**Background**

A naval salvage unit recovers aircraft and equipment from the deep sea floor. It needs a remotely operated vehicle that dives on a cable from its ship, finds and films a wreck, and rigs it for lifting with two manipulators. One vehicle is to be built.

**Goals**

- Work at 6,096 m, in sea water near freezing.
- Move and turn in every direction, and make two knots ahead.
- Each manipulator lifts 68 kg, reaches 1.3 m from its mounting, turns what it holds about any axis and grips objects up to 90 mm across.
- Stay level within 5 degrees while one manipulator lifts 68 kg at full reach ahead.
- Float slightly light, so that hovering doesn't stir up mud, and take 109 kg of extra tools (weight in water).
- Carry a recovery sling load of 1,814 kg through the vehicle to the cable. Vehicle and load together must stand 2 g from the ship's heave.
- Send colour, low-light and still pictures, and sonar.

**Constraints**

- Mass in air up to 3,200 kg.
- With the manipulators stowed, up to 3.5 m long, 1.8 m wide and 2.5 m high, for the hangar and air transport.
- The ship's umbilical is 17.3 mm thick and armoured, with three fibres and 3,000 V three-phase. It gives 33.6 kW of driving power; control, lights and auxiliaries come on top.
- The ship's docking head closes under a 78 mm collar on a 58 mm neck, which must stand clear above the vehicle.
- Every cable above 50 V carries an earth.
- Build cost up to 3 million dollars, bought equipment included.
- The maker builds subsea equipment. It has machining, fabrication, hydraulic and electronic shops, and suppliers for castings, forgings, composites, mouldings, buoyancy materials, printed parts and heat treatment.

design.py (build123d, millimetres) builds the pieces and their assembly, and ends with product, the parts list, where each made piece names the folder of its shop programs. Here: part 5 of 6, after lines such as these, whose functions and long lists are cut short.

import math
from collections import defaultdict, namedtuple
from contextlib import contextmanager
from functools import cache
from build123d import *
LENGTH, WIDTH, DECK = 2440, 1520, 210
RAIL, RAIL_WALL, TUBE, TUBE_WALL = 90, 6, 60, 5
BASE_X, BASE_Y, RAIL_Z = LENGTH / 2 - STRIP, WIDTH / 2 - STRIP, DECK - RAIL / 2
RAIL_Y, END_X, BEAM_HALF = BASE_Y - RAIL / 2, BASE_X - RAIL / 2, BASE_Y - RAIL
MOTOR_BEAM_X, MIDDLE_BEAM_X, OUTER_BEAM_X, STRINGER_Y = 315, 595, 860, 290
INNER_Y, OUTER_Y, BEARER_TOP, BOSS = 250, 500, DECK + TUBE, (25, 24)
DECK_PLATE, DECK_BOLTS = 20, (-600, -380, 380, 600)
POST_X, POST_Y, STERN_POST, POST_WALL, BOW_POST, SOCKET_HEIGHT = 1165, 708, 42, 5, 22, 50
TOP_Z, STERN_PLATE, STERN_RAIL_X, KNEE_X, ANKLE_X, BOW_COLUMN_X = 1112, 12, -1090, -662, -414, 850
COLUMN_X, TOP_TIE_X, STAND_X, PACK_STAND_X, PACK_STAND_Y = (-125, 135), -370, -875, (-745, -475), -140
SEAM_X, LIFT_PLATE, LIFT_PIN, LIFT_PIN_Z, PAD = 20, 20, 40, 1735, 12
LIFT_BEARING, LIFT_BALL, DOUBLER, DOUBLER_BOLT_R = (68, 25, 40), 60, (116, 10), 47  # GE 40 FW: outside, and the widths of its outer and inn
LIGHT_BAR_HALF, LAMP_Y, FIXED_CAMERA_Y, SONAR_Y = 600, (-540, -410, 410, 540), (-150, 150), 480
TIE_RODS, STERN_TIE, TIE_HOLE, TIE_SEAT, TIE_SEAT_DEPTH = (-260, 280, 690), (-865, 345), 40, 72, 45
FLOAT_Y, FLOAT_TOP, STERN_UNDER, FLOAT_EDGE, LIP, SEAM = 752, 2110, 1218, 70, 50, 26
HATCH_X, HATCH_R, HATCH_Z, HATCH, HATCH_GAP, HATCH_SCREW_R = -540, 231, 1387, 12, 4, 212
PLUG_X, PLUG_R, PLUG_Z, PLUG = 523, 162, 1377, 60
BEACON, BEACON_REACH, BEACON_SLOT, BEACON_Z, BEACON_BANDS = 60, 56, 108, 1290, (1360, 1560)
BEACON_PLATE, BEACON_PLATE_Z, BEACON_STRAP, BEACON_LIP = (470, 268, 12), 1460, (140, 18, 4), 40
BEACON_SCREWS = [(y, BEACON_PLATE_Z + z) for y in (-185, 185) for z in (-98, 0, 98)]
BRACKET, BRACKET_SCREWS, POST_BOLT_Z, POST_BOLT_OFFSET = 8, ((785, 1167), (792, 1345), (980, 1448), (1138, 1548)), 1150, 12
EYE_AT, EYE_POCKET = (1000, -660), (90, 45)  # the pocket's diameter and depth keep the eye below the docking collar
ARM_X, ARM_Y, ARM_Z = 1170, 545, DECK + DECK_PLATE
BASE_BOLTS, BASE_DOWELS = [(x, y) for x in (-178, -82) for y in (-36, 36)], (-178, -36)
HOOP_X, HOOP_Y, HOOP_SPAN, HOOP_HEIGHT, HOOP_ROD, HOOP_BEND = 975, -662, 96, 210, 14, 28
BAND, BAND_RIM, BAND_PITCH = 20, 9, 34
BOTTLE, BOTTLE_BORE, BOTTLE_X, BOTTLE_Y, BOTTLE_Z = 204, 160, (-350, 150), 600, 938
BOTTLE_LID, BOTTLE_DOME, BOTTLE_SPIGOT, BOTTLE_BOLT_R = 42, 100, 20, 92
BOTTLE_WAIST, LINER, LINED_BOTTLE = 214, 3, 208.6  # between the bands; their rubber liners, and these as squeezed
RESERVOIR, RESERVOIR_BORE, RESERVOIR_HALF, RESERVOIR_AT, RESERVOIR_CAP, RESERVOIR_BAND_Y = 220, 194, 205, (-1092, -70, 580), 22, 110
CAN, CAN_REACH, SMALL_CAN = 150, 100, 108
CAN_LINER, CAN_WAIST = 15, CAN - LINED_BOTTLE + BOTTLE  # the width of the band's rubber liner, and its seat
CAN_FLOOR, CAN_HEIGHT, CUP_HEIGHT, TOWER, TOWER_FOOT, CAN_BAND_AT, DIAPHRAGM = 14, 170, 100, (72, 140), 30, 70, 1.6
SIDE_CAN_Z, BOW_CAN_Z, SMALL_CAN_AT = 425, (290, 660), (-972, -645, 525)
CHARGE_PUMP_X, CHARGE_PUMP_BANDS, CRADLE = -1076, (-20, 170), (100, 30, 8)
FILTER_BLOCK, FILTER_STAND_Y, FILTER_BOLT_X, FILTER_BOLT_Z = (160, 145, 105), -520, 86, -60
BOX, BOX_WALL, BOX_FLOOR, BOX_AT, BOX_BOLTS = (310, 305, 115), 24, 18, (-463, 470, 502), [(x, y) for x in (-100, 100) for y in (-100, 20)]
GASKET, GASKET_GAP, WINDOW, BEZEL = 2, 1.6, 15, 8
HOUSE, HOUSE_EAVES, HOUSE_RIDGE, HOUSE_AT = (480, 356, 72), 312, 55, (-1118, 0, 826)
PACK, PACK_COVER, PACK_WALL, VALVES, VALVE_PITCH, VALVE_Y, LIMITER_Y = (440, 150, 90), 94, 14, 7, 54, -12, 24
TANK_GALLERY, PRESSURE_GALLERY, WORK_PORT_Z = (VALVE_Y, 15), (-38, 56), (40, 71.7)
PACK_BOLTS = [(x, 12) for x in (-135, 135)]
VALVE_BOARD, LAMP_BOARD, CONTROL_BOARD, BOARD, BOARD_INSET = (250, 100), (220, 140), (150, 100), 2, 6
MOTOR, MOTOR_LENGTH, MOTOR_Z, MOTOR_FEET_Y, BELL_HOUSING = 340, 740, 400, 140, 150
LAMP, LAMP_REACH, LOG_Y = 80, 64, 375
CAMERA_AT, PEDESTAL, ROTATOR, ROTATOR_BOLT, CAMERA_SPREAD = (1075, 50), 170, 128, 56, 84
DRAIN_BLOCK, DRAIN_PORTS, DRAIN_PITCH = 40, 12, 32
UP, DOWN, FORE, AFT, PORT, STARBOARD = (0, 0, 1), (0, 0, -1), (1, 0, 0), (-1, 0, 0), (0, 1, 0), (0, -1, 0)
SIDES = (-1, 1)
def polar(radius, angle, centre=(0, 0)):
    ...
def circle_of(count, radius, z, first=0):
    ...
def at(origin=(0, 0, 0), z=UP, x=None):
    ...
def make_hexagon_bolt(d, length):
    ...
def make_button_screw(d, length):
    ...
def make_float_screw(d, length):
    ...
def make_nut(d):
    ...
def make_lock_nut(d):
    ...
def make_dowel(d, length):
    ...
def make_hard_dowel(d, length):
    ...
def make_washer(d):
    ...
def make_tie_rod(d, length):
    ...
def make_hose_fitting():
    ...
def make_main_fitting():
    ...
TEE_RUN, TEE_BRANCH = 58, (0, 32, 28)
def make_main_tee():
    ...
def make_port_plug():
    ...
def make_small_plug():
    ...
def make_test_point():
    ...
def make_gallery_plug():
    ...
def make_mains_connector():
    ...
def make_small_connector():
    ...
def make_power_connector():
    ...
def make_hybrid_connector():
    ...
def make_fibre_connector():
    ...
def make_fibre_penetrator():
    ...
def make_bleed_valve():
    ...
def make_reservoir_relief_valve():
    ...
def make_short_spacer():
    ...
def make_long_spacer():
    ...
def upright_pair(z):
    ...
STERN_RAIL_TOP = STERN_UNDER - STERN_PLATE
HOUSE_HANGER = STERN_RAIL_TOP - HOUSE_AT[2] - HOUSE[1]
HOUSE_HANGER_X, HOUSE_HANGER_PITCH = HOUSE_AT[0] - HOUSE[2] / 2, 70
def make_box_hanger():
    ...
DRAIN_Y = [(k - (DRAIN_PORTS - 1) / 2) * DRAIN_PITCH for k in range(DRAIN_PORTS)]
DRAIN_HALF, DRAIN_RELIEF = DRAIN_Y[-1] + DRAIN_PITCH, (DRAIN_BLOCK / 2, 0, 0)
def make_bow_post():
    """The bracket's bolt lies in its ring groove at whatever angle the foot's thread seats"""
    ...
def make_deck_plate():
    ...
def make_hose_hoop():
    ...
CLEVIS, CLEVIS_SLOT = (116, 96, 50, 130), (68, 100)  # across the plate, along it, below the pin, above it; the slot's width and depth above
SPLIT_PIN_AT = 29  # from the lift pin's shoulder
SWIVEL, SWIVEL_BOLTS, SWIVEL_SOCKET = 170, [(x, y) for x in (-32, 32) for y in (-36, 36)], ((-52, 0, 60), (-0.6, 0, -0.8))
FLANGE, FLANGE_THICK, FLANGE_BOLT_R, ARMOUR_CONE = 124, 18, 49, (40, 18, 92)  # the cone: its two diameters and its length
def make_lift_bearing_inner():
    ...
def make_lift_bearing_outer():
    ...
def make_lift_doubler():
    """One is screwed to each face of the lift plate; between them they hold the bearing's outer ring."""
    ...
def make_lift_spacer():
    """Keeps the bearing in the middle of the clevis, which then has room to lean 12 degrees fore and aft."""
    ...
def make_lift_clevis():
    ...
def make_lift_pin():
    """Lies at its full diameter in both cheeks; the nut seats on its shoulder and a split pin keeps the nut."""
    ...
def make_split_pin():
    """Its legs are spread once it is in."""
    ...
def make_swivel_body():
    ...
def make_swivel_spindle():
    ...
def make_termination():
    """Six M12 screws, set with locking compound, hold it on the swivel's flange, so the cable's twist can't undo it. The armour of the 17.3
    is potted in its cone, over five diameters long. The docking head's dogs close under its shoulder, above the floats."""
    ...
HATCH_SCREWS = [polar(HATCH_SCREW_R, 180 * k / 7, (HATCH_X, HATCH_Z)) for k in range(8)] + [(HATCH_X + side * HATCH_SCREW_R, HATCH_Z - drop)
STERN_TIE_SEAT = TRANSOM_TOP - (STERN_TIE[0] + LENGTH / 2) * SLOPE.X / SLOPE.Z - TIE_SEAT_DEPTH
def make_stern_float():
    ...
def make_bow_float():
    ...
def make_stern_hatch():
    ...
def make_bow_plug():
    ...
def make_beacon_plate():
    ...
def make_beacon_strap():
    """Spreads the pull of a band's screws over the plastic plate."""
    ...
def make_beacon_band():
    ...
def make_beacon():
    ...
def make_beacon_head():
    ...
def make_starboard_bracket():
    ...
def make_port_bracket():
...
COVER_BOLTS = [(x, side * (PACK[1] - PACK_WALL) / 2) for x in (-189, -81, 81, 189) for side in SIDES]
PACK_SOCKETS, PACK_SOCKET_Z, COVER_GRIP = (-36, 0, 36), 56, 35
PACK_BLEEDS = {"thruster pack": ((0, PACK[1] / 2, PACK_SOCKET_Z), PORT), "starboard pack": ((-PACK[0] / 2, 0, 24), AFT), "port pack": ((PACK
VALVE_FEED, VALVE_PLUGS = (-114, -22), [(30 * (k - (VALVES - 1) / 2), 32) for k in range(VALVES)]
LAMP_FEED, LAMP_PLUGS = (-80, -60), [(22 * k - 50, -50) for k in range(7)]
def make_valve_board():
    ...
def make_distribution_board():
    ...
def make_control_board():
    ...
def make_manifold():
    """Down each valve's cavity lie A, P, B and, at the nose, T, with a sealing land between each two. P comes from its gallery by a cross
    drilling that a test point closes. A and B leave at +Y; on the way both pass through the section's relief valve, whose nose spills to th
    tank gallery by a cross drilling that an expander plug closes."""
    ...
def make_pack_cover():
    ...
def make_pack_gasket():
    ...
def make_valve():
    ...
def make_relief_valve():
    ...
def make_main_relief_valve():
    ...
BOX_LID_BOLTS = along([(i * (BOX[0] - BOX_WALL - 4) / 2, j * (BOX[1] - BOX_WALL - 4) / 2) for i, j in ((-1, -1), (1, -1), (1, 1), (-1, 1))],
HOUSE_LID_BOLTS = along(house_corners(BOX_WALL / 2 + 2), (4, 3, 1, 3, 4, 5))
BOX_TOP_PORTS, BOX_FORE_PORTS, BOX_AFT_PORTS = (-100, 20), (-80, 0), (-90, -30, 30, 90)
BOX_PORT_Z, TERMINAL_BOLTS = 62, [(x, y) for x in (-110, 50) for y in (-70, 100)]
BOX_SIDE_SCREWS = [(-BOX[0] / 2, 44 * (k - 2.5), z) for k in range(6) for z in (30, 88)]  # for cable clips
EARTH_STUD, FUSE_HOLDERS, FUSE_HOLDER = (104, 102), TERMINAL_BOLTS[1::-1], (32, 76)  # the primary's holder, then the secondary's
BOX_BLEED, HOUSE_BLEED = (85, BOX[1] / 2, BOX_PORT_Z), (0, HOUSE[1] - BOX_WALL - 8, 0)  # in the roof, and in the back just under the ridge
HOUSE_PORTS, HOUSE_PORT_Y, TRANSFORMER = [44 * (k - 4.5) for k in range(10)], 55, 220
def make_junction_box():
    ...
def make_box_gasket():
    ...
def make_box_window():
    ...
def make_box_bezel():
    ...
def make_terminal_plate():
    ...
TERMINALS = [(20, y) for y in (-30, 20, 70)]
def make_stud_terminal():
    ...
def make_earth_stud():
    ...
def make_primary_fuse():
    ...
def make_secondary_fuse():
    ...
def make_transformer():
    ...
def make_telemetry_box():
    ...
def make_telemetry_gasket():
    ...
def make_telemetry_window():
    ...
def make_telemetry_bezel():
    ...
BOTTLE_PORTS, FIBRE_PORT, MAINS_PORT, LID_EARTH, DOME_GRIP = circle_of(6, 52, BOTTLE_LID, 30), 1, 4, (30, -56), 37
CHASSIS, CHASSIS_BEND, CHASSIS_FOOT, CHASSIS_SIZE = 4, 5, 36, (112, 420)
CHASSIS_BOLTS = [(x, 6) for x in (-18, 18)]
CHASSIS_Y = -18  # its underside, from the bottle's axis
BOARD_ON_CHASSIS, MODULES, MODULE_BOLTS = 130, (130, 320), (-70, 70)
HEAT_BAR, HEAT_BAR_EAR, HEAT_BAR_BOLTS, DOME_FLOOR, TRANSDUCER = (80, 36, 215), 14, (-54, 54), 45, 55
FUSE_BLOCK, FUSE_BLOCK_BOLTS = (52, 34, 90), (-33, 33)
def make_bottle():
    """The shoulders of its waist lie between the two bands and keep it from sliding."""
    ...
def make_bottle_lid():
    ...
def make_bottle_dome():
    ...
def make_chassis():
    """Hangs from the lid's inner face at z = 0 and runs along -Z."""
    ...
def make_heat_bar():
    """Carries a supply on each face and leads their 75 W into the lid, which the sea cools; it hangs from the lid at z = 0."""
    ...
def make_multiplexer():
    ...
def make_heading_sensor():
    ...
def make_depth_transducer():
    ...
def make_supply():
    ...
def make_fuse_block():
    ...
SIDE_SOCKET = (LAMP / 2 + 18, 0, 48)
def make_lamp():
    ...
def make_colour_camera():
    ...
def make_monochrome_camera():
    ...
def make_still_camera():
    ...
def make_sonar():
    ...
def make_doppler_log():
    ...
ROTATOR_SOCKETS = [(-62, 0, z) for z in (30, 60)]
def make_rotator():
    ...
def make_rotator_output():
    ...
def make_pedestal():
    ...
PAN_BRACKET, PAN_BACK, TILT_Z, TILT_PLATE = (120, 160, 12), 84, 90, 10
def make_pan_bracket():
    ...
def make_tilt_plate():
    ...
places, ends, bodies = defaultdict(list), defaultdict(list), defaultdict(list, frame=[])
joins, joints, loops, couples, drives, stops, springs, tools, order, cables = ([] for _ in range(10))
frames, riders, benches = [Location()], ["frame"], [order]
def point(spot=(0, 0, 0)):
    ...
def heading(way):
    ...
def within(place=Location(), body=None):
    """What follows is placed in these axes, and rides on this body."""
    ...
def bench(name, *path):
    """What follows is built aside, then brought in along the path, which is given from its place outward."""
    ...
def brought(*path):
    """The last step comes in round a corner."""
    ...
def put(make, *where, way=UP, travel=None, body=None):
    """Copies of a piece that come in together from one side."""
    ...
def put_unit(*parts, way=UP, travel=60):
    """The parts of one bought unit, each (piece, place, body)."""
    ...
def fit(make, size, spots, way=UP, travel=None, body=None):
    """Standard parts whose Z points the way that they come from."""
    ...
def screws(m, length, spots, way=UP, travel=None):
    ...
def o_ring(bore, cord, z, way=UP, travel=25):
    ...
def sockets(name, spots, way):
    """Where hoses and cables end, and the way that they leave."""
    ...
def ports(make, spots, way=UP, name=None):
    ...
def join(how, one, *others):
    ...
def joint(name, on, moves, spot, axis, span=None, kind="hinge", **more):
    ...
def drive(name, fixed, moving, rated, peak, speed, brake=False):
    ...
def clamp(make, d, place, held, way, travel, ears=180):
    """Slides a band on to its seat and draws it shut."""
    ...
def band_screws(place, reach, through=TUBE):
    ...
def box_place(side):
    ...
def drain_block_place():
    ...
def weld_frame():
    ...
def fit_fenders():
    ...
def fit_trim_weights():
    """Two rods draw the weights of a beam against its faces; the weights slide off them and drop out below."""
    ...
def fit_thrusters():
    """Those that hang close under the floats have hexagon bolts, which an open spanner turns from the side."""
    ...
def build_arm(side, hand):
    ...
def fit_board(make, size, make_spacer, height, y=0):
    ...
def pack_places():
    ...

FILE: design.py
def build_pack(name, *path):
    long, wide, thick = PACK
    with within(pack_places()[name]):
        with bench(name, *path):
            block = put(make_manifold)
            ports(make_valve, [(x, VALVE_Y, thick) for x in VALVE_X])
            ports(make_relief_valve, [(x, LIMITER_Y, thick) for x in VALVE_X])
            ports(make_test_point, [(x, -wide / 2, PRESSURE_GALLERY[1]) for x in VALVE_X], STARBOARD)
            join("press", block, *put(make_gallery_plug, *[at((x, wide / 2 - 0.5, TANK_GALLERY[1]), STARBOARD) for x in VALVE_X], way=PORT))
            ports(make_hose_fitting, [(x, wide / 2, z) for x in VALVE_X for z in WORK_PORT_Z], PORT, name)
            for side in SIDES:  # both galleries end in the port pack
                make = make_port_plug if name == "port pack" and side < 0 else make_main_fitting
                tank, pressure = [(side * long / 2, y, z) for y, z in (TANK_GALLERY, PRESSURE_GALLERY)]
                if name == "thruster pack" and side < 0:  # the main relief valve's line joins the return here
                    with within(at(tank, AFT, UP)):
                        ports(make_main_tee, [(0, 0, 0)], UP, name + " mains")
                        sockets("return tee", [TEE_BRANCH], PORT)
                else:
                    ports(make, [tank], (side, 0, 0), name + " mains")
                ports(make, [pressure], (side, 0, 0), name + " mains")
            with within(Pos(0, 0, thick)):
                fit_board(make_valve_board, VALVE_BOARD, make_long_spacer, 66)
                put(make_pack_gasket, Pos(0, 0, (GASKET_GAP - GASKET) / 2), travel=90)
                put(make_pack_cover, Pos(0, 0, GASKET_GAP))
                ports(make_small_connector, [(-long / 2, PACK_SOCKETS[0], GASKET_GAP + PACK_SOCKET_Z)], AFT, name + " cover")
                ports(make_hose_fitting, [(-long / 2, y, GASKET_GAP + PACK_SOCKET_Z) for y in PACK_SOCKETS[1:]], AFT, name + " cover")
                for pack, ((x, y, z), way) in PACK_BLEEDS.items():
                    ports(make_bleed_valve if pack == name else make_small_plug, [(x, y, GASKET_GAP + z)], way)
            screws(6, 50, [(x, y, thick - COVER_GRIP) for x, y in COVER_BOLTS], DOWN, thick + 20)
        screws(10, 75, [(x, y, -TUBE) for x, y in PACK_BOLTS], DOWN)
        if name != "thruster pack":
            brought((0, 0, -80), (0, 130, 0))


def close_box(deep, gasket_piece, window, bezel, bolts):
    put(gasket_piece, Pos(0, 0, deep + (GASKET_GAP - GASKET) / 2))
    put(window, Pos(0, 0, deep + GASKET_GAP))
    put(bezel, Pos(0, 0, deep + GASKET_GAP + WINDOW))
    screws(6, 40, [(x, y, deep + GASKET_GAP + WINDOW + BEZEL) for x, y in bolts])


def build_box(side, name):
    wide, high, deep = BOX
    with within(box_place(side)):
        with bench(name, (0, 0, 300)):
            put(make_junction_box)
            with within(Pos(0, 0, BOX_FLOOR)):
                if side < 0:
                    ports(make_short_spacer, [(x, y, 0) for x, y in TERMINAL_BOLTS])
                    put(make_terminal_plate, Pos(0, 0, 12), travel=deep)
                    screws(4, 16, [(x, y, 20) for x, y in TERMINAL_BOLTS])
                    ports(make_stud_terminal, [(x, y, 20) for x, y in TERMINALS])
                else:
                    put(make_transformer, travel=deep)
                    screws(8, 60, [(0, 0, 51)])
                    for make, spot in zip((make_primary_fuse, make_secondary_fuse), FUSE_HOLDERS):
                        ports(make, [(*spot, 0)])
                ports(make_earth_stud, [(*EARTH_STUD, 0)])
            mouths = [((x, high / 2, BOX_PORT_Z), PORT) for x in BOX_TOP_PORTS] + [((wide / 2, y, BOX_PORT_Z), FORE) for y in BOX_FORE_PORTS]
            fittings = (make_hybrid_connector, make_power_connector, make_power_connector, make_fibre_connector) if side < 0 else (make_power_connector, *[make_port_plug] * 3)
            for make, (spot, way) in zip(fittings, mouths):
                ports(make, [spot], way, name)
            ports(make_bleed_valve, [BOX_BLEED], PORT)
            ports(make_mains_connector, [(-wide / 2, y, BOX_PORT_Z) for y in BOX_AFT_PORTS[:2]], AFT, name)
            ports(make_hose_fitting, [(-wide / 2, y, BOX_PORT_Z) for y in BOX_AFT_PORTS[2:]], AFT, name)
            fit(make_button_screw, (5, 10), BOX_SIDE_SCREWS, AFT)
            close_box(deep, make_box_gasket, make_box_window, make_box_bezel, BOX_LID_BOLTS)
        screws(8, 20, [(x, y, -10) for x, y in BOX_BOLTS], DOWN)


def house_place():
    return at(HOUSE_AT, AFT, STARBOARD)


def build_telemetry_box():
    _, high, deep = HOUSE
    with within(house_place()):
        with bench("telemetry box", (0, 0, 200)):
            put(make_telemetry_box)
            with within(Pos(0, 0, BOX_FLOOR)):
                fit_board(make_distribution_board, LAMP_BOARD, make_short_spacer, 12, high / 2)
            ports(make_small_connector, [(x, HOUSE_PORT_Y, 0) for x in HOUSE_PORTS[:-2]], DOWN, "telemetry box")
            ports(make_hose_fitting, [(x, HOUSE_PORT_Y, 0) for x in HOUSE_PORTS[-2:]], DOWN, "telemetry box")
            ports(make_bleed_valve, [HOUSE_BLEED], DOWN)
            close_box(deep, make_telemetry_gasket, make_telemetry_window, make_telemetry_bezel, HOUSE_LID_BOLTS)
        put(make_box_hanger, at((0, high, deep / 2), PORT, UP), travel=100)
        screws(10, 50, [(side * HOUSE_HANGER_PITCH / 2, high + HOUSE_HANGER + STERN_PLATE, deep / 2) for side in SIDES], PORT)


def bottle_place(side):
    """At the fore end of the shell."""
    return at((BOTTLE_X[1], side * BOTTLE_Y, BOTTLE_Z), FORE, PORT)


def fit_module(make, y, middle, way, screw):
    with within(at((0, y, -middle), way, UP)):
        put(make)
        screws(5, screw, [(x, 0, 3) for x in MODULE_BOLTS])


def fit_controls():
    put(make_chassis, way=DOWN, travel=20)
    screws(6, 12, [(x, y, -CHASSIS) for x, y in CHASSIS_BOLTS], DOWN)
    with within(at((0, CHASSIS_Y + CHASSIS, -BOARD_ON_CHASSIS), PORT, UP)):
        fit_board(make_control_board, CONTROL_BOARD, make_short_spacer, 12)
    for make, middle in zip((make_multiplexer, make_heading_sensor), MODULES):
        fit_module(make, CHASSIS_Y, middle, STARBOARD, 8)


def fit_supplies():
    put(make_heat_bar, way=DOWN, travel=20)
    screws(8, 30, [(x, 0, -HEAT_BAR_EAR) for x in HEAT_BAR_BOLTS], DOWN)
    for side in SIDES:
        fit_module(make_supply, side * HEAT_BAR[1] / 2, MODULES[0], (0, side, 0), 12)
    with within(at((0, 0, -HEAT_BAR[2]), DOWN)):
        put(make_fuse_block)
        screws(5, 12, [(x, 0, 3) for x in FUSE_BLOCK_BOLTS])

def build_bottle(side, name):
    long = BOTTLE_X[1] - BOTTLE_X[0]
    seats = [Pos(0, 0, x - BOTTLE_X[1]) * Rot(0, 90 + 90 * side, 0) for x in COLUMN_X]
    with within(bottle_place(side)):
        with bench(name, (side * 300, 0, 0)):
            hull = put(make_bottle, Pos(0, 0, -long))
            for seat, way, travel in zip(seats, (DOWN, UP), (260, 50)):
                liner = put(make_band_liner, seat * Pos(0, 0, -BAND / 2), way=way, travel=travel)
                join("press", liner, hull)
                clamp(make_bottle_band, LINED_BOTTLE, seat, liner, way, travel, 90)
            with bench(name + " dome", (0, 0, -40)), within(at((0, 0, -long), DOWN, AFT)):
                join("press", put(make_bottle_dome), o_ring(BOTTLE_BORE - 9, 5, SPIGOT_SEAL, DOWN))
                ports(make_depth_transducer if side < 0 else make_small_plug, [(0, 0, DOME_FLOOR)], DOWN)
            screws(6, 50, circle_of(4, BOTTLE_BOLT_R, -long - DOME_GRIP, 45), DOWN)
            with bench(name + " lid", (0, 0, long)):
                join("press", put(make_bottle_lid), o_ring(BOTTLE_BORE - 9, 5, SPIGOT_SEAL, DOWN))
                for k, spot in enumerate(BOTTLE_PORTS):
                    ports({(-1, FIBRE_PORT): make_fibre_penetrator, (1, MAINS_PORT): make_mains_connector}.get((side, k), make_small_connector), [spot], UP, name)
                with within(Pos(0, 0, -BOTTLE_SPIGOT)):
                    ports(make_earth_stud, [(*LID_EARTH, 0)], DOWN)
                    fit_controls() if side < 0 else fit_supplies()
            screws(6, 30, circle_of(4, BOTTLE_BOLT_R, 17, 45))
        for seat in seats:
            band_screws(seat, BOTTLE_Y - INNER_Y - TUBE / 2)
            brought((-side * 120, 0, 0), (0, 1200, 0))


def can_places():
    """Each compensator's foot; X points to the column that holds it."""
    side = [at((COLUMN_X[1], s * (INNER_Y + TUBE / 2 + CAN_REACH), SIDE_CAN_Z), UP, (0, -s, 0)) for s in SIDES]
    return side + [at((BOW_COLUMN_X + TUBE / 2 + CAN_REACH, -INNER_Y, z), UP, AFT) for z in BOW_CAN_Z]


def build_compensator(d, body, spring, piston, diaphragm, cup, nut):
    can = put(body)
    if d == CAN:
        liner = put(make_can_liner, Pos(0, 0, CAN_BAND_AT - CAN_LINER / 2), way=DOWN, travel=100)
        join("press", liner, can)
        clamp(make_can_band, CAN, Pos(0, 0, CAN_BAND_AT), liner, DOWN, 100)
    put(spring, Pos(0, 0, CAN_FLOOR), travel=CAN_HEIGHT)
    put(piston, Pos(0, 0, CAN_PISTONS[d][0]), travel=CAN_HEIGHT)
    put(diaphragm, Pos(0, 0, CAN_HEIGHT))
    put(cup, Pos(0, 0, CUP_Z))
    put(nut, Pos(0, 0, CUP_Z), travel=TOWER[1] + 30)
    with within(Pos(0, 0, CUP_Z)):
        ports(make_bleed_valve, CUP_PORTS[d][:1])
        ports(make_hose_fitting, CUP_PORTS[d][1:], UP, "compensator")


def fit_compensators(*numbers):
    for k in numbers:
        with within(can_places()[k - 1]):
            with bench(f"compensator {k}", (-300, 0, 0)):
                build_compensator(CAN, make_compensator_body, make_compensator_spring, make_compensator_piston, make_diaphragm, make_compensator_cup, make_compensator_nut)
            band_screws(Pos(0, 0, CAN_BAND_AT), CAN_REACH)
            if k < 3:  # they come down between the lift columns
                brought((120, 0, 0), (0, 0, 1700))


def fit_filter_block():
    wide, _, high = FILTER_BLOCK
    with within(Pos(*SMALL_CAN_AT)):
        with bench("filter block", (0, -300, 0)):
            put(make_filter_block)
            ports(make_filter, [(*FILTER_AT, -high)], DOWN)
            for x, way, z in zip((FILTER_BACK, FILTER_BACK + wide), (AFT, FORE), FILTER_PORTS):
                ports(make_main_fitting, [(x, FILTER_AT[1], z)], way, "filter")
            ports(make_main_fitting, [(FILTER_BACK + wide, FILTER_AT[1], SPILL_Z)], FORE, "filter")
            ports(make_main_relief_valve, [(MAIN_RELIEF_X, FILTER_AT[1], 0)])
            with bench("small compensator", (0, 0, 40)):
                build_compensator(SMALL_CAN, make_small_body, make_small_spring, make_small_piston, make_small_diaphragm, make_small_cup, make_small_nut)
        screws(8, 75, [(FILTER_BOLT_X, FILTER_Y + TUBE, z) for _, z in upright_pair(FILTER_BOLT_Z)], PORT)


def reservoir_place():
    return at(RESERVOIR_AT, PORT, FORE)


def charge_pump_place():
    return at((CHARGE_PUMP_X, CHARGE_PUMP_END, DECK + CRADLE[2] + CAN_REACH), STARBOARD)


def fit_stern_tanks():
    with within(charge_pump_place()):
        seats = [at((0, 0, CHARGE_PUMP_END - y), UP, STARBOARD) for y in CHARGE_PUMP_BANDS]
        with bench("charge pump", (0, 60, 0), (-250, 0, 0)):
            pump = put(make_charge_pump)
            for seat in seats:
                clamp(make_can_band, CAN, seat, pump, DOWN, 340)
            ports(make_hose_fitting, [(x, 50, 638) for x in (-22, 22)], PORT, "charge pump")
            ports(make_mains_connector, [(0, 30, 0)], DOWN, "charge pump")
        for seat in seats:
            band_screws(seat, CAN_REACH, CRADLE[2])
    with within(reservoir_place()):
        seats = [Pos(0, 0, side * RESERVOIR_BAND_Y) for side in SIDES]
        with bench("reservoir", (-300, 0, 0)):
            tank = put(make_reservoir_shell, Pos(0, 0, -RESERVOIR_HALF))
            for seat, side in zip(seats, SIDES):
                clamp(make_reservoir_band, RESERVOIR, seat, tank, (0, 0, side), 150, -90)
            with bench("reservoir piston", (0, 0, RESERVOIR_HALF + 30)), within(Pos(0, 0, RESERVOIR_PISTON_AT), "reservoir piston"):
                piston = put(make_reservoir_piston)
                join("press", piston, o_ring(RESERVOIR_BORE - 9, 5, PISTON_SEAL, DOWN))
            crown, caps = RESERVOIR_PISTON_AT + PISTON_CROWN, []
            spring = put(make_reservoir_spring, Pos(0, 0, crown), travel=RESERVOIR_HALF)
            springs.append({"copy": spring, "from": ["frame", point((0, 0, crown + RESERVOIR_SPRING[3]))], "to": ["reservoir piston", point((0, 0, crown))]})
            for side, end in zip(SIDES, ("oil", "sea")):  # the sea end's ports stay open
                with within(at((0, 0, side * RESERVOIR_HALF), (0, 0, side), FORE if side > 0 else PORT)):
                    with bench(f"reservoir {end} end", (0, 0, 40)):
                        caps.append(put(make_reservoir_cap))
                        join("press", caps[-1], o_ring(RESERVOIR_BORE - 9, 5, SPIGOT_SEAL, DOWN))
                    screws(6, 30, circle_of(6, RESERVOIR_BOLT_R, RESERVOIR_CAP - 7, 45))
                    fit(make_button_screw, (5, 10), RESERVOIR_SCREWS)
            ports(make_main_fitting, [(0, y, -RESERVOIR_HALF - RESERVOIR_CAP) for y in RESERVOIR_PORTS], DOWN, "reservoir")
            inside = RESERVOIR_HALF - BOTTLE_SPIGOT
            travel = (-inside - RESERVOIR_PISTON_AT, inside - RESERVOIR_PISTON - RESERVOIR_PISTON_AT)
            joint("reservoir level", "frame", "reservoir piston", (0, 0, 0), UP, travel, "slide", holds_by="load")
            stops.extend({"joint": "reservoir level", "at": end, "between": [piston, cap]} for end, cap in zip(travel, caps))
        for seat in seats:
            band_screws(seat, STAND_X - TUBE / 2 - RESERVOIR_AT[0])


def pump_place():
    return at((MOTOR_FACE_X - BELL_HOUSING, 0, MOTOR_Z), AFT, STARBOARD)


def fit_oil_ports(pair, name):
    (feed, way), (vent, up) = pair
    ports(make_hose_fitting, [feed], way, name)
    ports(make_bleed_valve, [vent], up)


def fit_power_unit():
    with bench("power unit", (0, 0, 25), (2000, 0, 0)):
        motor = put_unit((make_pump_motor, Pos(0, 0, MOTOR_Z), None), (make_pump_motor_rotor, pump_place() * Pos(0, 0, -BELL_HOUSING), "pump rotor"))
        ports(make_power_connector, [(MOTOR_LENGTH / 2, 0, MOTOR_Z + MOTOR_SOCKET_Z)], FORE, "motor")
        ports(make_hose_fitting, [(MOTOR_LENGTH / 2, y, MOTOR_Z) for y in MOTOR_OIL_Y], FORE, "motor")
        with within(Pos(0, 0, MOTOR_Z)):
            fit_oil_ports(MOTOR_PORTS_ROUND, "motor")
        with within(pump_place() * Pos(0, 0, -BELL_HOUSING)):
            join("press", put(make_coupling, travel=60, body="pump rotor"), motor[1])
            o_ring(MOTOR_PILOT - 0.5, 2, 0.75, travel=130)
            put(make_bell_housing)
            screws(12, 40, circle_of(4, BELL_BOLT_R, 18, 45))
            o_ring(round(PUMP_PILOT - 0.6), 2, BELL_HOUSING - 0.75)
            fit_oil_ports(BELL_PORTS, "bell housing")
        with within(pump_place()):
            put_unit((make_pump, Location(), None), (make_pump_shaft, Location(), "pump rotor"), travel=80)
            joint("pump", "frame", "pump rotor", (0, 0, 0), UP)
            drive("pump", *motor, 183, 320, 10500)
            screws(12, 35, circle_of(2, PUMP_BOLTS, 16))
            ports(make_main_fitting, [(x, 105, z) for z, x in PUMP_PORTS], PORT, "pump")
            ports(make_hose_fitting, [(0, y, PUMP_END) for y in PUMP_END_PORTS], UP, "pump")
    feet = [(x * MOTOR_BEAM_X, y * MOTOR_FEET_Y) for x in SIDES for y in SIDES]
    screws(12, 130, [(x, y, DECK - RAIL) for x, y in feet], DOWN)
    fit(make_nut, (12,), [(x, y, DECK + 20) for x, y in feet])
    with within(drain_block_place()):
        ports(make_hose_fitting, [(0, y, DRAIN_BLOCK / 2) for y in DRAIN_Y], UP, "drain block")
        ports(make_reservoir_relief_valve, [DRAIN_RELIEF], FORE)
        for side in SIDES:
            ports(make_main_fitting, [(0, side * DRAIN_HALF, 0)], (0, side, 0), "drain mains")


def instrument_places():
    """Each fixed instrument with the place of its band."""
    top = TOP_Z + TUBE + LAMP_REACH
    on_bar = list(zip([make_lamp] * len(LAMP_Y) + [make_monochrome_camera, make_still_camera], LAMP_Y + FIXED_CAMERA_Y))
    return [(make, at((BOW_COLUMN_X, y, top), FORE, DOWN)) for make, y in on_bar] + [(make_sonar, at((BOW_COLUMN_X + TUBE / 2 + LAMP_REACH, SONAR_Y, TOP_Z + TUBE / 2), DOWN, AFT))]


def log_place():
    return at((-MOTOR_BEAM_X - RAIL / 2 - CAN_REACH, LOG_Y, RAIL_Z), DOWN, FORE)


def fit_instruments():
    for k, (make, place) in enumerate(instrument_places(), 1):
        with within(place):
            with bench(f"instrument {k}", (-150, 0, 0)):
                clamp(make_lamp_band, LAMP, Location(), put(make), DOWN, 80)
            band_screws(Location(), LAMP_REACH)
            sockets(make.piece.lower(), *(([(0, 0, -62)], DOWN) if make is make_sonar else ([SIDE_SOCKET], FORE)))
    with within(log_place()):
        with bench("Doppler log", (-60, 0, 0), (0, 0, -200)):
            clamp(make_can_band, CAN, Location(), put(make_doppler_log), DOWN, 130)
        band_screws(Location(), CAN_REACH, RAIL)
        sockets("log", [(0, 0, -112)], DOWN)


def pan_place():
    return Pos(*CAMERA_AT, ARM_Z + PEDESTAL)


def tilt_place():
    return pan_place() * at((0, PAN_BACK - PAN_BRACKET[2], ROTATOR + TILT_Z), STARBOARD)


def head_seat(side):
    return tilt_place() * at((0, side * CAMERA_SPREAD, ROTATOR + TILT_PLATE + LAMP_REACH), FORE, DOWN)


def fit_camera_head():
    def rotator(name, on, moves, span):
        drive(name, *put_unit((make_rotator, Location(), on), (make_rotator_output, Location(), moves)), 30, 45, 20)
        with within(body=on):
            screws(8, 20, [(0, side * ROTATOR_BOLT, 10) for side in SIDES])
            sockets(name, ROTATOR_SOCKETS, AFT)
        joint(name, on, moves, (0, 0, 0), UP, span)

    put(make_pedestal, Pos(*CAMERA_AT, ARM_Z), way=FORE)
    screws(8, 35, [(CAMERA_AT[0], CAMERA_AT[1] + side * 40, DECK) for side in SIDES], DOWN)
    with within(pan_place()):
        rotator("camera pan", "frame", "pan bracket", (-90, 90))
        with within(Pos(0, 0, ROTATOR), "pan bracket"):
            put(make_pan_bracket)
            screws(6, 20, circle_of(2, 23, PAN_BRACKET[2]))
    with within(tilt_place()):
        rotator("camera tilt", "pan bracket", "camera head", (-60, 60))
    with within(body="camera head"):
        with bench("camera head", (0, -30, 0), (300, 0, 0)):
            put(make_tilt_plate, tilt_place() * Pos(0, 0, ROTATOR))
            for side, make in zip(SIDES, (make_lamp, make_colour_camera)):
                with within(head_seat(side)):
                    turned = Rot(0, 0, -140 * side)
                    with bench(f"camera head {side}", (-100, 0, 0)):
                        clamp(make_lamp_band, LAMP, Location(), put(make, turned), DOWN, 100)
                    band_screws(Location(), LAMP_REACH, TILT_PLATE)
                    with within(turned):
                        sockets(make.piece.lower(), [SIDE_SOCKET], FORE)
        with within(tilt_place()):
            screws(6, 16, circle_of(2, 23, ROTATOR + TILT_PLATE))


def fit_deck():
    deck = put(make_deck_plate, Pos(0, 0, DECK), way=FORE)
    screws(12, 30, [(x, y, ARM_Z - 13) for x in (OUTER_BEAM_X, END_X) for y in DECK_BOLTS], travel=50)
    join("press", deck, *fit(make_dowel, (16, 90), [(ARM_X + SLEW_STOP[0], side * (ARM_Y - SLEW_STOP[1]), DECK) for side in SIDES], travel=30))
    join("press", deck, *fit(make_hard_dowel, (16, 40), [(ARM_X + x, side * ARM_Y, DECK) for side in SIDES for x in BASE_DOWELS], travel=30))
    join("press", deck, *put(make_hose_hoop, *[Pos(HOOP_X, side * HOOP_Y, ARM_Z) for side in SIDES], travel=30))


def fit_lift_point():
    """The clevis swings on a spherical bearing: athwart about its pin, and fore and aft with the ball."""
    with within(at((SEAM_X, 0, LIFT_PIN_Z), FORE, UP)):
        put_unit((make_lift_bearing_outer, Location(), None), (make_lift_bearing_inner, Location(), "lift clevis"))
        for side in SIDES:
            with within(at((0, 0, side * LIFT_PLATE / 2), (0, 0, side))):
                put(make_lift_doubler, travel=25)
                screws(6, 12, circle_of(4, DOUBLER_BOLT_R, DOUBLER[1] - 7, 45))
    with within(Pos(SEAM_X, 0, LIFT_PIN_Z), "lift clevis"):
        for side in SIDES:
            put(make_lift_spacer, at((side * LIFT_BEARING[2] / 2, 0, 0), (side, 0, 0)), way=(side, 0, 0))
        put(make_lift_clevis)
        joint("lift eye", "frame", "lift clevis", (0, 0, 0), UP, kind="ball", slack=True, holds_by="load")
        with within(at((-CLEVIS[0] / 2, 0, 0), FORE, UP)):
            shoulder = CLEVIS[0] + 0.5
            put(make_lift_pin, way=DOWN)
            fit(make_washer, (24,), [(0, 0, shoulder)], travel=45)
            fit(make_nut, (24,), [(0, 0, shoulder + 4)], travel=45)
            put(make_split_pin, at((13, 0, shoulder + SPLIT_PIN_AT), FORE, PORT), way=FORE)
        with within(Pos(0, 0, CLEVIS[3])):
            put_unit((make_swivel_body, Location(), None), (make_swivel_spindle, Location(), "termination"))
            for side in SIDES:  # a spanner turns them from the side, under the spindle's flange
                fit(make_hexagon_bolt, (12, 35), [(x, y, 16) for x, y in SWIVEL_BOLTS if y * side > 0])
                brought((0, 0, 38), (0, side * 60, 0), (0, 0, 400))
            sockets("swivel", SWIVEL_SOCKET[:1], SWIVEL_SOCKET[1])
            joint("swivel", "lift clevis", "termination", (0, 0, 0), UP, holds_by="load")
            with within(Pos(0, 0, SWIVEL + 4 + FLANGE_THICK), "termination"):
                put(make_termination, travel=40)
                screws(12, 35, circle_of(6, FLANGE_BOLT_R, FLANGE_THICK))


def fit_floats():
    """The foam shrinks from under the tie washers at depth, so the rods have lock nuts."""
    put(make_stern_float, travel=1200)
    bow = put(make_bow_float, travel=1200)
    ties = [([(STERN_TIE[0], side * STERN_TIE[1]) for side in SIDES], STERN_TIE_SEAT, STERN_RAIL_TOP, 32), ([(x, side * INNER_Y) for x in TIE_RODS for side in SIDES], FLOAT_TOP - TIE_SEAT_DEPTH, TOP_Z - TUBE, 250)]
    for spots, seat, under, room in ties:
        put(make_tie_washer, *[Pos(x, y, seat) for x, y in spots], travel=TIE_SEAT_DEPTH + 40)
        fit(make_tie_rod, (16, 10 * round((seat - under + 60) / 10)), [(x, y, seat + 31) for x, y in spots])
        for x, y in spots:
            fit(make_lock_nut, (16,), [(x, y, under)], DOWN, room)
            if x == TIE_RODS[1]:
                brought((0, 0, -35), (0, 2.4 * y, 0))
        fit(make_lock_nut, (16,), [(x, y, seat + 6) for x, y in spots], travel=TIE_SEAT_DEPTH + 30)
    for side, bracket in zip(SIDES, (make_starboard_bracket, make_port_bracket)):
        out, skin = (0, side, 0), side * FLOAT_Y
        put(make_stern_hatch, at((0, skin + HATCH * (side < 0), 0), STARBOARD), way=out)
        fit(make_float_screw, (6.3, 50), [(x, skin, z) for x, z in HATCH_SCREWS], out)
        join("glue", bow, put(make_bow_plug, at((PLUG_X, skin + PLUG * (side < 0), 0), STARBOARD), way=out))
        put(make_bow_post, Pos(POST_X, side * POST_Y, ARM_Z), travel=20)
        put(make_post_block, at((POST_X, side * POST_Y, POST_BOLT_Z), UP, (side, 0, 0)), travel=55)
        put(bracket, Pos(0, skin, 0), way=out, travel=130)
        fit(make_float_screw, (6.3, 50), [(x, skin + side * BRACKET, z) for x, z in BRACKET_SCREWS], out)
        screws(10, 80, [(POST_X + side * POST_BOLT_OFFSET, skin + side * BRACKET, POST_BOLT_Z)], out)
    put(make_tag_eye, Pos(*EYE_AT, FLOAT_TOP - EYE_POCKET[1]))
    transom, thick = -LENGTH / 2, BEACON_PLATE[2]
    with bench("beacon", (-200, 0, 0)):
        axis = transom + BEACON_REACH - 4
        beacon, _ = put_unit((make_beacon, Pos(axis, 0, BEACON_Z), None), (make_beacon_head, Pos(axis, 0, BEACON_Z + 412), None))
        seats = [at((axis, 0, z), UP, AFT) for z in BEACON_BANDS]
        for seat in reversed(seats):
            clamp(make_beacon_band, BEACON, seat, beacon, DOWN, 300)
        put(make_beacon_plate, at((transom, 0, BEACON_PLATE_Z), AFT, STARBOARD), way=AFT)
        put(make_beacon_strap, *[at((transom - thick, 0, z), AFT, STARBOARD) for z in BEACON_BANDS], way=AFT)
        for seat in seats:
            band_screws(seat, BEACON_REACH - 4, thick + BEACON_STRAP[2])
    fit(make_float_screw, (6.3, 50), [(transom - thick, y, z) for y, z in BEACON_SCREWS], AFT)


def lay_out():
    weld_frame()
    fit_fenders()
    fit_trim_weights()
    fit_instruments()
    build_pack("thruster pack", (0, 260, 0), (0, 0, 600))
    build_box(-1, "junction box")
    build_box(1, "transformer box")
    fit_compensators(1, 2)
    fit_power_unit()
    build_pack("starboard pack", (-30, 0, 0), (0, 0, 300))
    build_pack("port pack", (0, 0, 300))
    fit_stern_tanks()
    fit_deck()
    fit_compensators(3, 4)
    fit_thrusters()
    fit_filter_block()
    build_bottle(-1, "control bottle")
    build_bottle(1, "power bottle")
    build_telemetry_box()
    fit_camera_head()
    build_arm(-1, "starboard")
    build_arm(1, "port")
    fit_lift_point()
    fit_floats()
    lay_cables()


# ---------------------------------------------------------------- Hoses and cables

# diameter, finish, longest leg of a bend
MAIN_HOSE, THRUSTER_HOSE, FILL_HOSE, ARM_HOSE = (20, "black rubber", 200), (14, "black rubber", 160), (8, "black rubber", 120), (8, "#24222a rubber", 100)
OIL_HOSE, TUBE_LINE, MAIN_TUBE = (14, "#a3b02a plastic", 150), (12, "stainless steel", 50), (16, "stainless steel", 64)
HIGH_VOLTAGE, LOOM, LEAD_OUT, BLACK_LEAD = (17.3, "black rubber", 180), (18, "#d9c514 rubber", 180), (12, "#d9c514 rubber", 150), (10, "black rubber", 120)
CORE, FIBRE, WIRE, EARTH = (4, "#e8761c plastic", 30), (3, "#e6d32a plastic", 50), (3, "#30343a plastic", 14), (3, "#5fa82c plastic", 30)
DRAIN_HOSE = FILL_HOSE
LEAD = 4  # diameters from a fitting to the first corner


def end_at(spot, way):
    return riders[-1], point(spot), heading(way)


def lay(line, start, end, *course):
    """A line from end to end round its corners (x, y, z) or (x, y, z, leg of the bend); a body's name after a corner makes that bend the slack of a joint."""
    d, finish, longest = line
    spots, legs, on = [Vector(start[1]), Vector(start[1]) + Vector(start[2]) * LEAD * d], [0, None], [start[0]] * 2
    for item in course:
        if isinstance(item, str):
            on[-1] = item
        else:
            spots, legs, on = spots + [Vector(point(item[:3]))], legs + [item[3] if len(item) > 3 else None], on + on[-1:]
    spots, legs, on = spots + [Vector(end[1]) + Vector(end[2]) * LEAD * d, Vector(end[1])], legs + [None, 0], on + [end[0]] * 2
    through = [(start[0], spots[0], Vector(start[2]))]
    for k in range(1, len(spots) - 1):
        come, go = spots[k] - spots[k - 1], spots[k + 1] - spots[k]
        leg = legs[k] or min(longest, *(run.length / 2 if other is None else run.length - other for run, other in ((come, legs[k - 1]), (go, legs[k + 1]))))
        come, go, turn = come.normalized(), go.normalized(), math.radians(come.get_angle(go))
        apex = [(on[k], spots[k] + (go - come).normalized() * leg * math.tan(turn / 4), (come + go).normalized())] if on[k] == on[k - 1] and turn > 0.9 else []
        through += [(on[k - 1], spots[k] - come * leg, come), *apex, (on[k], spots[k] + go * leg, go)]
    through.append((end[0], spots[-1], -Vector(end[2])))
    kept = [here for k, here in enumerate(through) if k == 0 or (here[1] - through[k - 1][1]).length > 0.5]
    cables.append({"d": d, "finish": finish, "through": [[body, [round(v, 3) for v in spot], [round(v, 5) for v in way]] for body, spot, way in kept]})


def jumper(line, start, end):
    """A short line between two ends that face each other."""
    cables.append({"d": line[0], "finish": line[1], "through": [list(start), [end[0], end[1], [0 - v for v in end[2]]]]})


def head_loop(k):
    """From the light bar down the pan axis, and across the tilt axis to the lamp (-1) or the camera (1); the tilt actuator's lead (3) leaves before that axis."""
    y, z = CAMERA_AT[1] + 7 * k, ARM_Z + PEDESTAL + ROTATOR + TILT_Z + 7 * k
    return (950, y, 1070), (1110, y, 1070), (1010, y, 880), "pan bracket", (1090, y, 735 + 7 * k), (922 - 7 * k, y - 40, z + 70), (927 - 7 * k, -105, z), (1030, -112, z), "camera head"


# Line, from, to, corners
RUNS = [
    (TUBE_LINE, "reservoir", 0, "charge pump", 0, (-1140, -420, 510)),
    (TUBE_LINE, "charge pump", 1, "pump", 2, (-1145, -505, 425), (-995, -640, 380), (-835, -605, 400)),
    (MAIN_TUBE, "pump", 0, "filter", 1, (-665, -70, 605), (-730, -355, 515)),

    (MAIN_TUBE, "filter", 0, "thruster pack mains", 1, (-1090, -490, 555)),
    (MAIN_HOSE, "thruster pack mains", 0, "pump", 1, (-935, -40, 715)),
    (MAIN_TUBE, "filter", 2, "return tee", 0, (-805, -445, 800)),
    (TUBE_LINE, "motor", 3, "bell housing", 0, (-400, 240, 400)),
    (LOOM, "junction box", 3, "control bottle", 1, (-195, -495, 640), (-330, -515, 680), (-500, -505, 945), (-425, -650, 1115), (-15, -630, 1040), (290, -690, 1120)),
    (HIGH_VOLTAGE, "junction box", 2, "motor", 0, (10, -350, 280), (480, -180, 290)),
    (HIGH_VOLTAGE, "swivel", 0, "junction box", 0, (-40, 5, 1145), "frame"),
    (HIGH_VOLTAGE, "junction box", 1, "transformer box", 0, (-380, -290, 1015), (-320, 280, 1025)),
    (THRUSTER_HOSE, "thruster pack", 0, "port axial", 0, (-635, 390, 1190), (-565, 620, 1150)),
    (THRUSTER_HOSE, "thruster pack", 1, "port axial", 1, (-670, 320, 1165), (-565, 610, 1140)),
    (THRUSTER_HOSE, "thruster pack", 2, "starboard axial", 0, (-555, -535, 980)),
    (THRUSTER_HOSE, "thruster pack", 3, "starboard axial", 1, (-575, -585, 920)),
    (THRUSTER_HOSE, "thruster pack", 4, "stern lateral", 0),
    (THRUSTER_HOSE, "thruster pack", 5, "stern lateral", 1),
    (THRUSTER_HOSE, "thruster pack", 6, "port vertical", 0, (-485, -200, 900), (-370, -170, 950), (-325, -135, 965), (-195, 225, 1005), (-125, 415, 1025), (-100, 415, 2060)),
    (THRUSTER_HOSE, "thruster pack", 7, "port vertical", 1, (-515, -245, 905), (-370, -210, 1000), (-215, 300, 1030), (-45, 385, 1045), (-100, 395, 2100)),
    (THRUSTER_HOSE, "thruster pack", 8, "starboard vertical", 0, (-470, -550, 1055), (-160, -665, 1105), (-70, -380, 1045), (-55, -365, 2060)),
    (THRUSTER_HOSE, "thruster pack", 9, "starboard vertical", 1, (-400, -570, 1080), (-170, -615, 1095), (-80, -395, 1160), (-80, -375, 2075)),
    (THRUSTER_HOSE, "thruster pack", 10, "bow lateral", 0, (-160, 10, 1145), (280, 270, 870)),
    (THRUSTER_HOSE, "thruster pack", 11, "bow lateral", 1, (-150, 10, 1120), (325, 265, 865)),
    (THRUSTER_HOSE, "thruster pack", 12, "bow vertical", 0, (-180, -145, 915), (780, 175, 1035), (965, 85, 1140), (940, 105, 1340), (915, 200, 2085)),
    (THRUSTER_HOSE, "thruster pack", 13, "bow vertical", 1, (195, -175, 770), (525, -270, 750), (905, -310, 1090), (970, -190, 1400), (880, -145, 2090)),
    (MAIN_HOSE, "thruster pack mains", 3, "starboard pack mains", 3, (50, -405, 315)),
    (MAIN_HOSE, "starboard pack mains", 2, "thruster pack mains", 2, (-70, -200, 360)),
    (MAIN_HOSE, "starboard pack mains", 1, "port pack mains", 3, (230, -360, 985), (200, 305, 980)),
    (MAIN_HOSE, "port pack mains", 2, "starboard pack mains", 0, (190, -105, 940), (180, -380, 950)),
    (LOOM, "transformer box", 4, "junction box", 4, (-245, 310, 315), (-360, 110, 240), (-670, -270, 355)),
    (BLACK_LEAD, "junction box", 5, "charge pump", 2, (-750, -550, 405), (-820, -505, 400), (-820, -115, 410), (-1030, 160, 465), (-1250, 350, 545)),
    (LOOM, "transformer box", 5, "power bottle", 4, (-145, 420, 580), (265, 425, 845)),
    (LOOM, "power bottle", 2, "control bottle", 0, (290, 355, 965), (235, 165, 1070), (205, -255, 1005), (395, -400, 1125), (490, -565, 1005)),
    (LOOM, "power bottle", 1, "telemetry box", 0, (275, 295, 1015), (-710, 300, 1125)),
    (LOOM, "power bottle", 3, "starboard pack cover", 0, (335, -10, 1125), (300, -285, 1010), (365, -420, 1100), (475, -535, 1090), (470, -605, 910)),
    (LOOM, "power bottle", 5, "port pack cover", 0, (275, 495, 885), (185, 580, 760), (175, 600, 270)),
    (LOOM, "power bottle", 0, "thruster pack cover", 0, (280, 490, 935), (95, 350, 1000), (-445, -105, 800), (-810, -145, 795), (-910, -200, 730)),
    (OIL_HOSE, "compensator", 0, "junction box", 7, (175, -435, 770), (200, -470, 610), (165, -445, 265), (-470, -490, 300), (-715, -475, 265), (-750, -565, 550)),
    (OIL_HOSE, "compensator", 1, "transformer box", 7, (-90, 240, 755)),
    (OIL_HOSE, "compensator", 2, "motor", 1, (845, -175, 635)),
    (OIL_HOSE, "compensator", 3, "port pack cover", 2, (630, 125, 900), (415, 400, 325)),
    (OIL_HOSE, "port pack cover", 1, "starboard pack cover", 2, (390, 300, 300), (405, 30, 530), (360, -85, 575), (250, -425, 870), (240, -465, 890), (265, -510, 905)),
    (OIL_HOSE, "starboard pack cover", 1, "thruster pack cover", 2, (125, -310, 900), (-890, -385, 805)),
    (TUBE_LINE, "compensator", 4, "telemetry box", 9, (-1065, -655, 905), (-1065, -510, 840)),
    (FILL_HOSE, "fill panel", 2, "junction box", 6, (310, -505, 295), (-635, -550, 275), (-685, -550, 450)),
    (FILL_HOSE, "fill panel", 5, "thruster pack cover", 1, (295, -535, 295), (-635, -545, 325), (-710, -485, 490), (-870, -465, 560)),
    (FILL_HOSE, "fill panel", 1, "telemetry box", 8, (325, -500, 305), (-625, -555, 305), (-665, -565, 480), (-870, -475, 630)),
    (FILL_HOSE, "fill panel", 4, "motor", 2),
    (FILL_HOSE, "fill panel", 0, "drain mains", 0, (635, -340, 250)),
    (MAIN_HOSE, "drain mains", 1, "reservoir", 1, (615, 310, 305), (95, 185, 460), (-370, 160, 545), (-675, -155, 530), (-925, -370, 535)),
    (OIL_HOSE, "pump", 3, "drain block", 6, (-775, -255, 395), (375, -155, 285)),
    (DRAIN_HOSE, "starboard axial", 2, "drain block", 2, (-445, -635, 815), (60, -435, 415)),
    (DRAIN_HOSE, "starboard vertical", 2, "drain block", 3, (-60, -430, 2030), (-125, -420, 1855), (-125, -420, 1070), (100, -330, 760)),
    (DRAIN_HOSE, "stern lateral", 2, "drain block", 4, (-515, -195, 775), (-345, -160, 770), (305, -200, 380)),
    (DRAIN_HOSE, "bow vertical", 2, "drain block", 5, (955, -195, 2060), (890, -75, 985)),
    (DRAIN_HOSE, "bow lateral", 2, "drain block", 7, (555, 165, 660)),
    (DRAIN_HOSE, "port vertical", 2, "drain block", 8, (-15, 445, 2050), (-160, 450, 1790), (25, 415, 855)),
    (DRAIN_HOSE, "port axial", 2, "drain block", 9, (-480, 615, 850), (70, 465, 420), (290, 300, 355)),
    (FILL_HOSE, "fill panel", 3, "transformer box", 6, (405, -470, 265), (390, 400, 205)),
    (LEAD_OUT, "telemetry box", 5, "lamp", 0, (-780, -605, 1210), (-605, -585, 1175), (-360, -610, 1060), (-245, -610, 1070), (225, -660, 1095), (880, -455, 1090)),
    (LEAD_OUT, "telemetry box", 4, "lamp", 1, (-840, -600, 1200), (-640, -595, 1165), (-520, -570, 1125), (-175, -655, 1040), (95, -665, 1110), (870, -465, 1065)),
    (LEAD_OUT, "telemetry box", 1, "lamp", 3, (-690, 310, 1095), (40, 335, 1100), (885, 490, 1095)),
    (LEAD_OUT, "telemetry box", 2, "lamp", 2, (-670, 335, 1085), (-155, 315, 1085), (875, 485, 1080)),
    (LEAD_OUT, "telemetry box", 6, "log", 0, (-920, 75, 710)),
    (LEAD_OUT, "telemetry box", 7, "camera pan", 0, (120, 225, 450)),
    (BLACK_LEAD, "control bottle", 2, "monochrome camera", 0, (565, -435, 1120), (845, -180, 990)),
    (BLACK_LEAD, "control bottle", 3, "still camera", 0, (480, -530, 1120), (805, -195, 1010), (885, -140, 1085)),
    (BLACK_LEAD, "control bottle", 4, "sonar", 0, (475, -565, 1105), (735, -240, 1025), (880, -130, 1060), (960, 400, 1240)),
    (BLACK_LEAD, "control bottle", 5, "colour camera", 0, (365, -590, 960), (480, -565, 1085), (755, -230, 1010), (930, 25, 1100), *head_loop(1)),
    (BLACK_LEAD, "telemetry box", 3, "lamp", 4, (-605, 410, 1085), (-65, 415, 1060), (230, 270, 995), (635, -65, 1020), *head_loop(-1)),
    (BLACK_LEAD, "camera pan", 1, "camera tilt", 0, (800, 71, 460), (800, 71, 1070), *head_loop(3)[:5], (920, 92, 700)),
]

# The arm's bundle, from the slew axis as (forward, inboard, up): it sags to the hoop and passes each joint outside its axis
BUNDLE = [(-510, 45, 220), (-385, -95, 110), (-150, -140, 170), (-5, 15, 255), (185, 100, 160), (105, 62, 700), (320, 48, 700), (330, 335, 470, 310), (320, 56, 215), (300, 62, 85)]
BUNDLE_JOINTS, BUNDLE_PITCH, BUNDLE_WIDE = {3: "yoke", 4: "upper arm", 5: "elbow link", 7: "forearm", 9: "knuckle"}, 9, 4
# Actuator, port, corners of the bundle that the hose follows, and its own corners after them
ARM_RUNS = [("elbow", 0, 5, (150, 75, 345), (35, 60, 345)), ("elbow", 1, 5, (150, 85, 350), (40, 30, 450)), ("roll", 0, 7, (355, 110, 625)), ("roll", 1, 7, (350, 100, 670)),
            ("spin", 0, 10, (385, 88, 80)), ("spin", 1, 10, (385, 95, 150)), ("spin", 2, 10, (400, 105, 100)), ("spin", 3, 10, (395, 118, 130)),
            ("shoulder", 0, 5, (165, 60, 305), (250, 55, 415)), ("shoulder", 1, 5, (195, 120, 325), (250, 75, 325)), ("wrist bend", 0, 9, (395, 105, 255)), ("wrist bend", 1, 9, (390, 195, 170))]
ARM_DRAINS = [("roll", 2, 7, (285, 105, 590)), ("spin", 4, 10, (385, 115, 110))]
DRAIN_LEADS = [[(-515, 285, 50)], [(-515, 350, 110)]]  # from the drain block to the bundle's second corner
SLEW_RUNS = [[(-235, 75, 5)], [(-245, 90, -15)]]


def beside_bundle(row, column):
    spine, moved = [Vector(corner[:3]) for corner in BUNDLE], []
    for before, here, after, corner in zip([spine[0] + Vector(-1, 0, 1)] + spine, spine, spine[1:] + [spine[-1] + Vector(FORE)], BUNDLE):
        come = (here - before).normalized()
        ahead = (come + (after - here).normalized()).normalized()
        over = ahead.cross(Vector(PORT)).normalized()
        moved.append((*(here + (over * row / ahead.dot(come) + over.cross(ahead) * column) * BUNDLE_PITCH), *corner[3:]))
    return moved


def lay_arm_hoses(side, hand):
    inboard = lambda corner: (corner[0], -side * corner[1], *corner[2:])
    valves = sorted(ends[hand + " pack"], key=lambda end: (-round(end[1][2]), -abs(end[1][1])))
    drains = ends["drain block"][::-side][:len(ARM_DRAINS)]
    with within(Pos(ARM_X, side * ARM_Y, ARM_Z)):
        for k, (source, (actuator, port, shared, *own)) in enumerate(zip(valves[:len(ARM_RUNS)] + drains, ARM_RUNS + ARM_DRAINS)):
            x, y, z = source[1]
            if source in drains:
                course, mirrored = [inboard(corner) for corner in DRAIN_LEADS[drains.index(source)]], False
            else:
                course, mirrored = [(x + 110 - ARM_X, y - side * ARM_Y, z - ARM_Z)], side > 0 and actuator in ("roll", "spin")
            for n, corner in list(enumerate(beside_bundle(1 - k // BUNDLE_WIDE, k % BUNDLE_WIDE - (BUNDLE_WIDE - 1) / 2)))[source in drains:shared]:
                course += [inboard(corner), f"{hand} {BUNDLE_JOINTS[n]}"] if n in BUNDLE_JOINTS else [inboard(corner)]
            lay(ARM_HOSE, source, ends[f"{hand} {actuator}"][port ^ mirrored], *course, *map(inboard, own))
        for valve, port, own in zip(valves[len(ARM_RUNS):], ends[hand + " slew"], SLEW_RUNS):
            lay(ARM_HOSE, valve, port, *map(inboard, own), hand + " slew barrel")


EARTH_RUNS = [[(-100, -120, 45), (118, -120, 36)], [(-119, -28, 70), (-117, -20, 112), (120, 60, 112), (123, 70, 50)]]


def wire_boxes():
    wide, high, _ = BOX
    cores, stud = [polar(4, 120 * k + 90) for k in range(3)], BOX_FLOOR + 54
    top = lambda n, core: end_at((BOX_TOP_PORTS[n] + core[0], high / 2 - 14, BOX_PORT_Z + core[1]), STARBOARD)
    fore = lambda n, core: end_at((wide / 2 - 14, BOX_FORE_PORTS[n] + core[0], BOX_PORT_Z + core[1]), AFT)
    aft = lambda n, dy, dz=0: end_at((12 - wide / 2, BOX_AFT_PORTS[n] + dy, BOX_PORT_Z + dz), FORE)
    beside = lambda spot, radius, angle, z: end_at((*polar(radius, angle, spot), z), (*polar(1, angle), 0))
    earth = lambda angle, k: beside(EARTH_STUD, 6, angle, BOX_FLOOR + 14 + 5 * k)
    with within(box_place(-1)):
        for k, (core, (x, y)) in enumerate(zip(cores, TERMINALS)):
            low = -80 - 8 * k
            lay(CORE, top(0, core), end_at((x - 5, y, stud), AFT), (BOX_TOP_PORTS[0] - 5 * k, low, 76), (-35 - 8 * k, low, 84 + 6 * k), (-35 - 8 * k, y, stud + 6 * k))
            lay(CORE, end_at((x + 5, y, stud), FORE), fore(0, core), (x + 55 + 8 * k, y, stud), (x + 55 + 8 * k, BOX_FORE_PORTS[0] + core[0], BOX_PORT_Z))
            if k:
                lay(CORE, end_at((x, y, stud + 8), UP), top(1, core), (x + 3 * core[0], 112, 100))
        lay(FIBRE, top(0, (0, 0)), fore(1, (0, 0)), (-110, -115, 100), (105, -115, 100), (115, 110, 100), (80, 110, 90), (80, 0, 85))
        lay(WIRE, aft(0, 0), aft(1, 0), *[(-120, y, BOX_PORT_Z, 10) for y in BOX_AFT_PORTS[:2]])
        lay(EARTH, top(0, (0, -6)), earth(180, 2), (-88, 100, 50), (-50, 88, 48))
        lay(EARTH, top(1, (0, -6)), earth(170, 3), (36, 108, 50))
        lay(EARTH, fore(0, (0, -6)), earth(-90, 1), (116, -60, 42))
    with within(box_place(1)):
        rim, holder, (primary, secondary) = TRANSFORMER / 2, FUSE_HOLDER[0] / 2, FUSE_HOLDERS
        for side in SIDES:
            x, z = BOX_TOP_PORTS[0] + 3 * side, BOX_PORT_Z + 4 * side
            jumper(CORE, top(0, (3 * side, 0)), end_at((x, primary[1] + math.sqrt(holder ** 2 - (x - primary[0]) ** 2), BOX_PORT_Z), PORT))
            for line, spot in ((CORE, primary), (WIRE, secondary)):
                angle = math.degrees(math.atan2(spot[1], spot[0]))
                jumper(line, beside(spot, holder, angle + 180, z + 10 * side), beside((0, 0), rim, angle, z + 10 * side))
            jumper(WIRE, aft(0, 2, 2 * side), beside(secondary, holder, 220, BOX_PORT_Z + 2 * side))
            lay(WIRE, aft(1, 0, 2 * side), beside(secondary, holder, 110, BOX_PORT_Z + 2 * side))
        lay(EARTH, top(0, (4, -5)), earth(165, 2), (-80, 112, 50), (0, 122, 44))
        lay(EARTH, beside((0, 0), rim, 30, BOX_FLOOR + 24), earth(-70, 2))
        for n in (0, 1):  # the earth cores of the two 230 V cables
            lay(EARTH, aft(n, -3, -3), earth(-45 + 25 * n, n), *EARTH_RUNS[n])
    with within(house_place()):
        board = BOX_FLOOR + 12 + BOARD
        for x, plug in zip(HOUSE_PORTS, [LAMP_FEED] + LAMP_PLUGS):
            lay(WIRE, end_at((x, HOUSE_PORT_Y, 12), UP), end_at((plug[0] + 2, plug[1] + HOUSE[1] / 2, board), UP), (x, HOUSE_PORT_Y + 14, board + 18))


def wire_packs():
    long, wide, thick = PACK
    board = thick + 66 + BOARD
    for place in pack_places().values():
        with within(place):
            lay(WIRE, end_at((12 - long / 2, PACK_SOCKETS[0], thick + GASKET_GAP + PACK_SOCKET_Z), FORE), end_at((*VALVE_FEED, board), UP), (-150, PACK_SOCKETS[0], board + 14))
            for x, plug in zip(VALVE_X, VALVE_PLUGS):
                for k in SIDES:  # the coils' feed and return
                    lay(WIRE, end_at((plug[0] + 2 * k, plug[1], board), UP), end_at((*polar(18, 45, (x, VALVE_Y)), thick + 24 - 3 * k), (1, 1, 0)), (x + 22 + 2 * k, 57, board + 14 - 2 * k), (x + 24 + 2 * k, 55, thick + 26 - 3 * k))
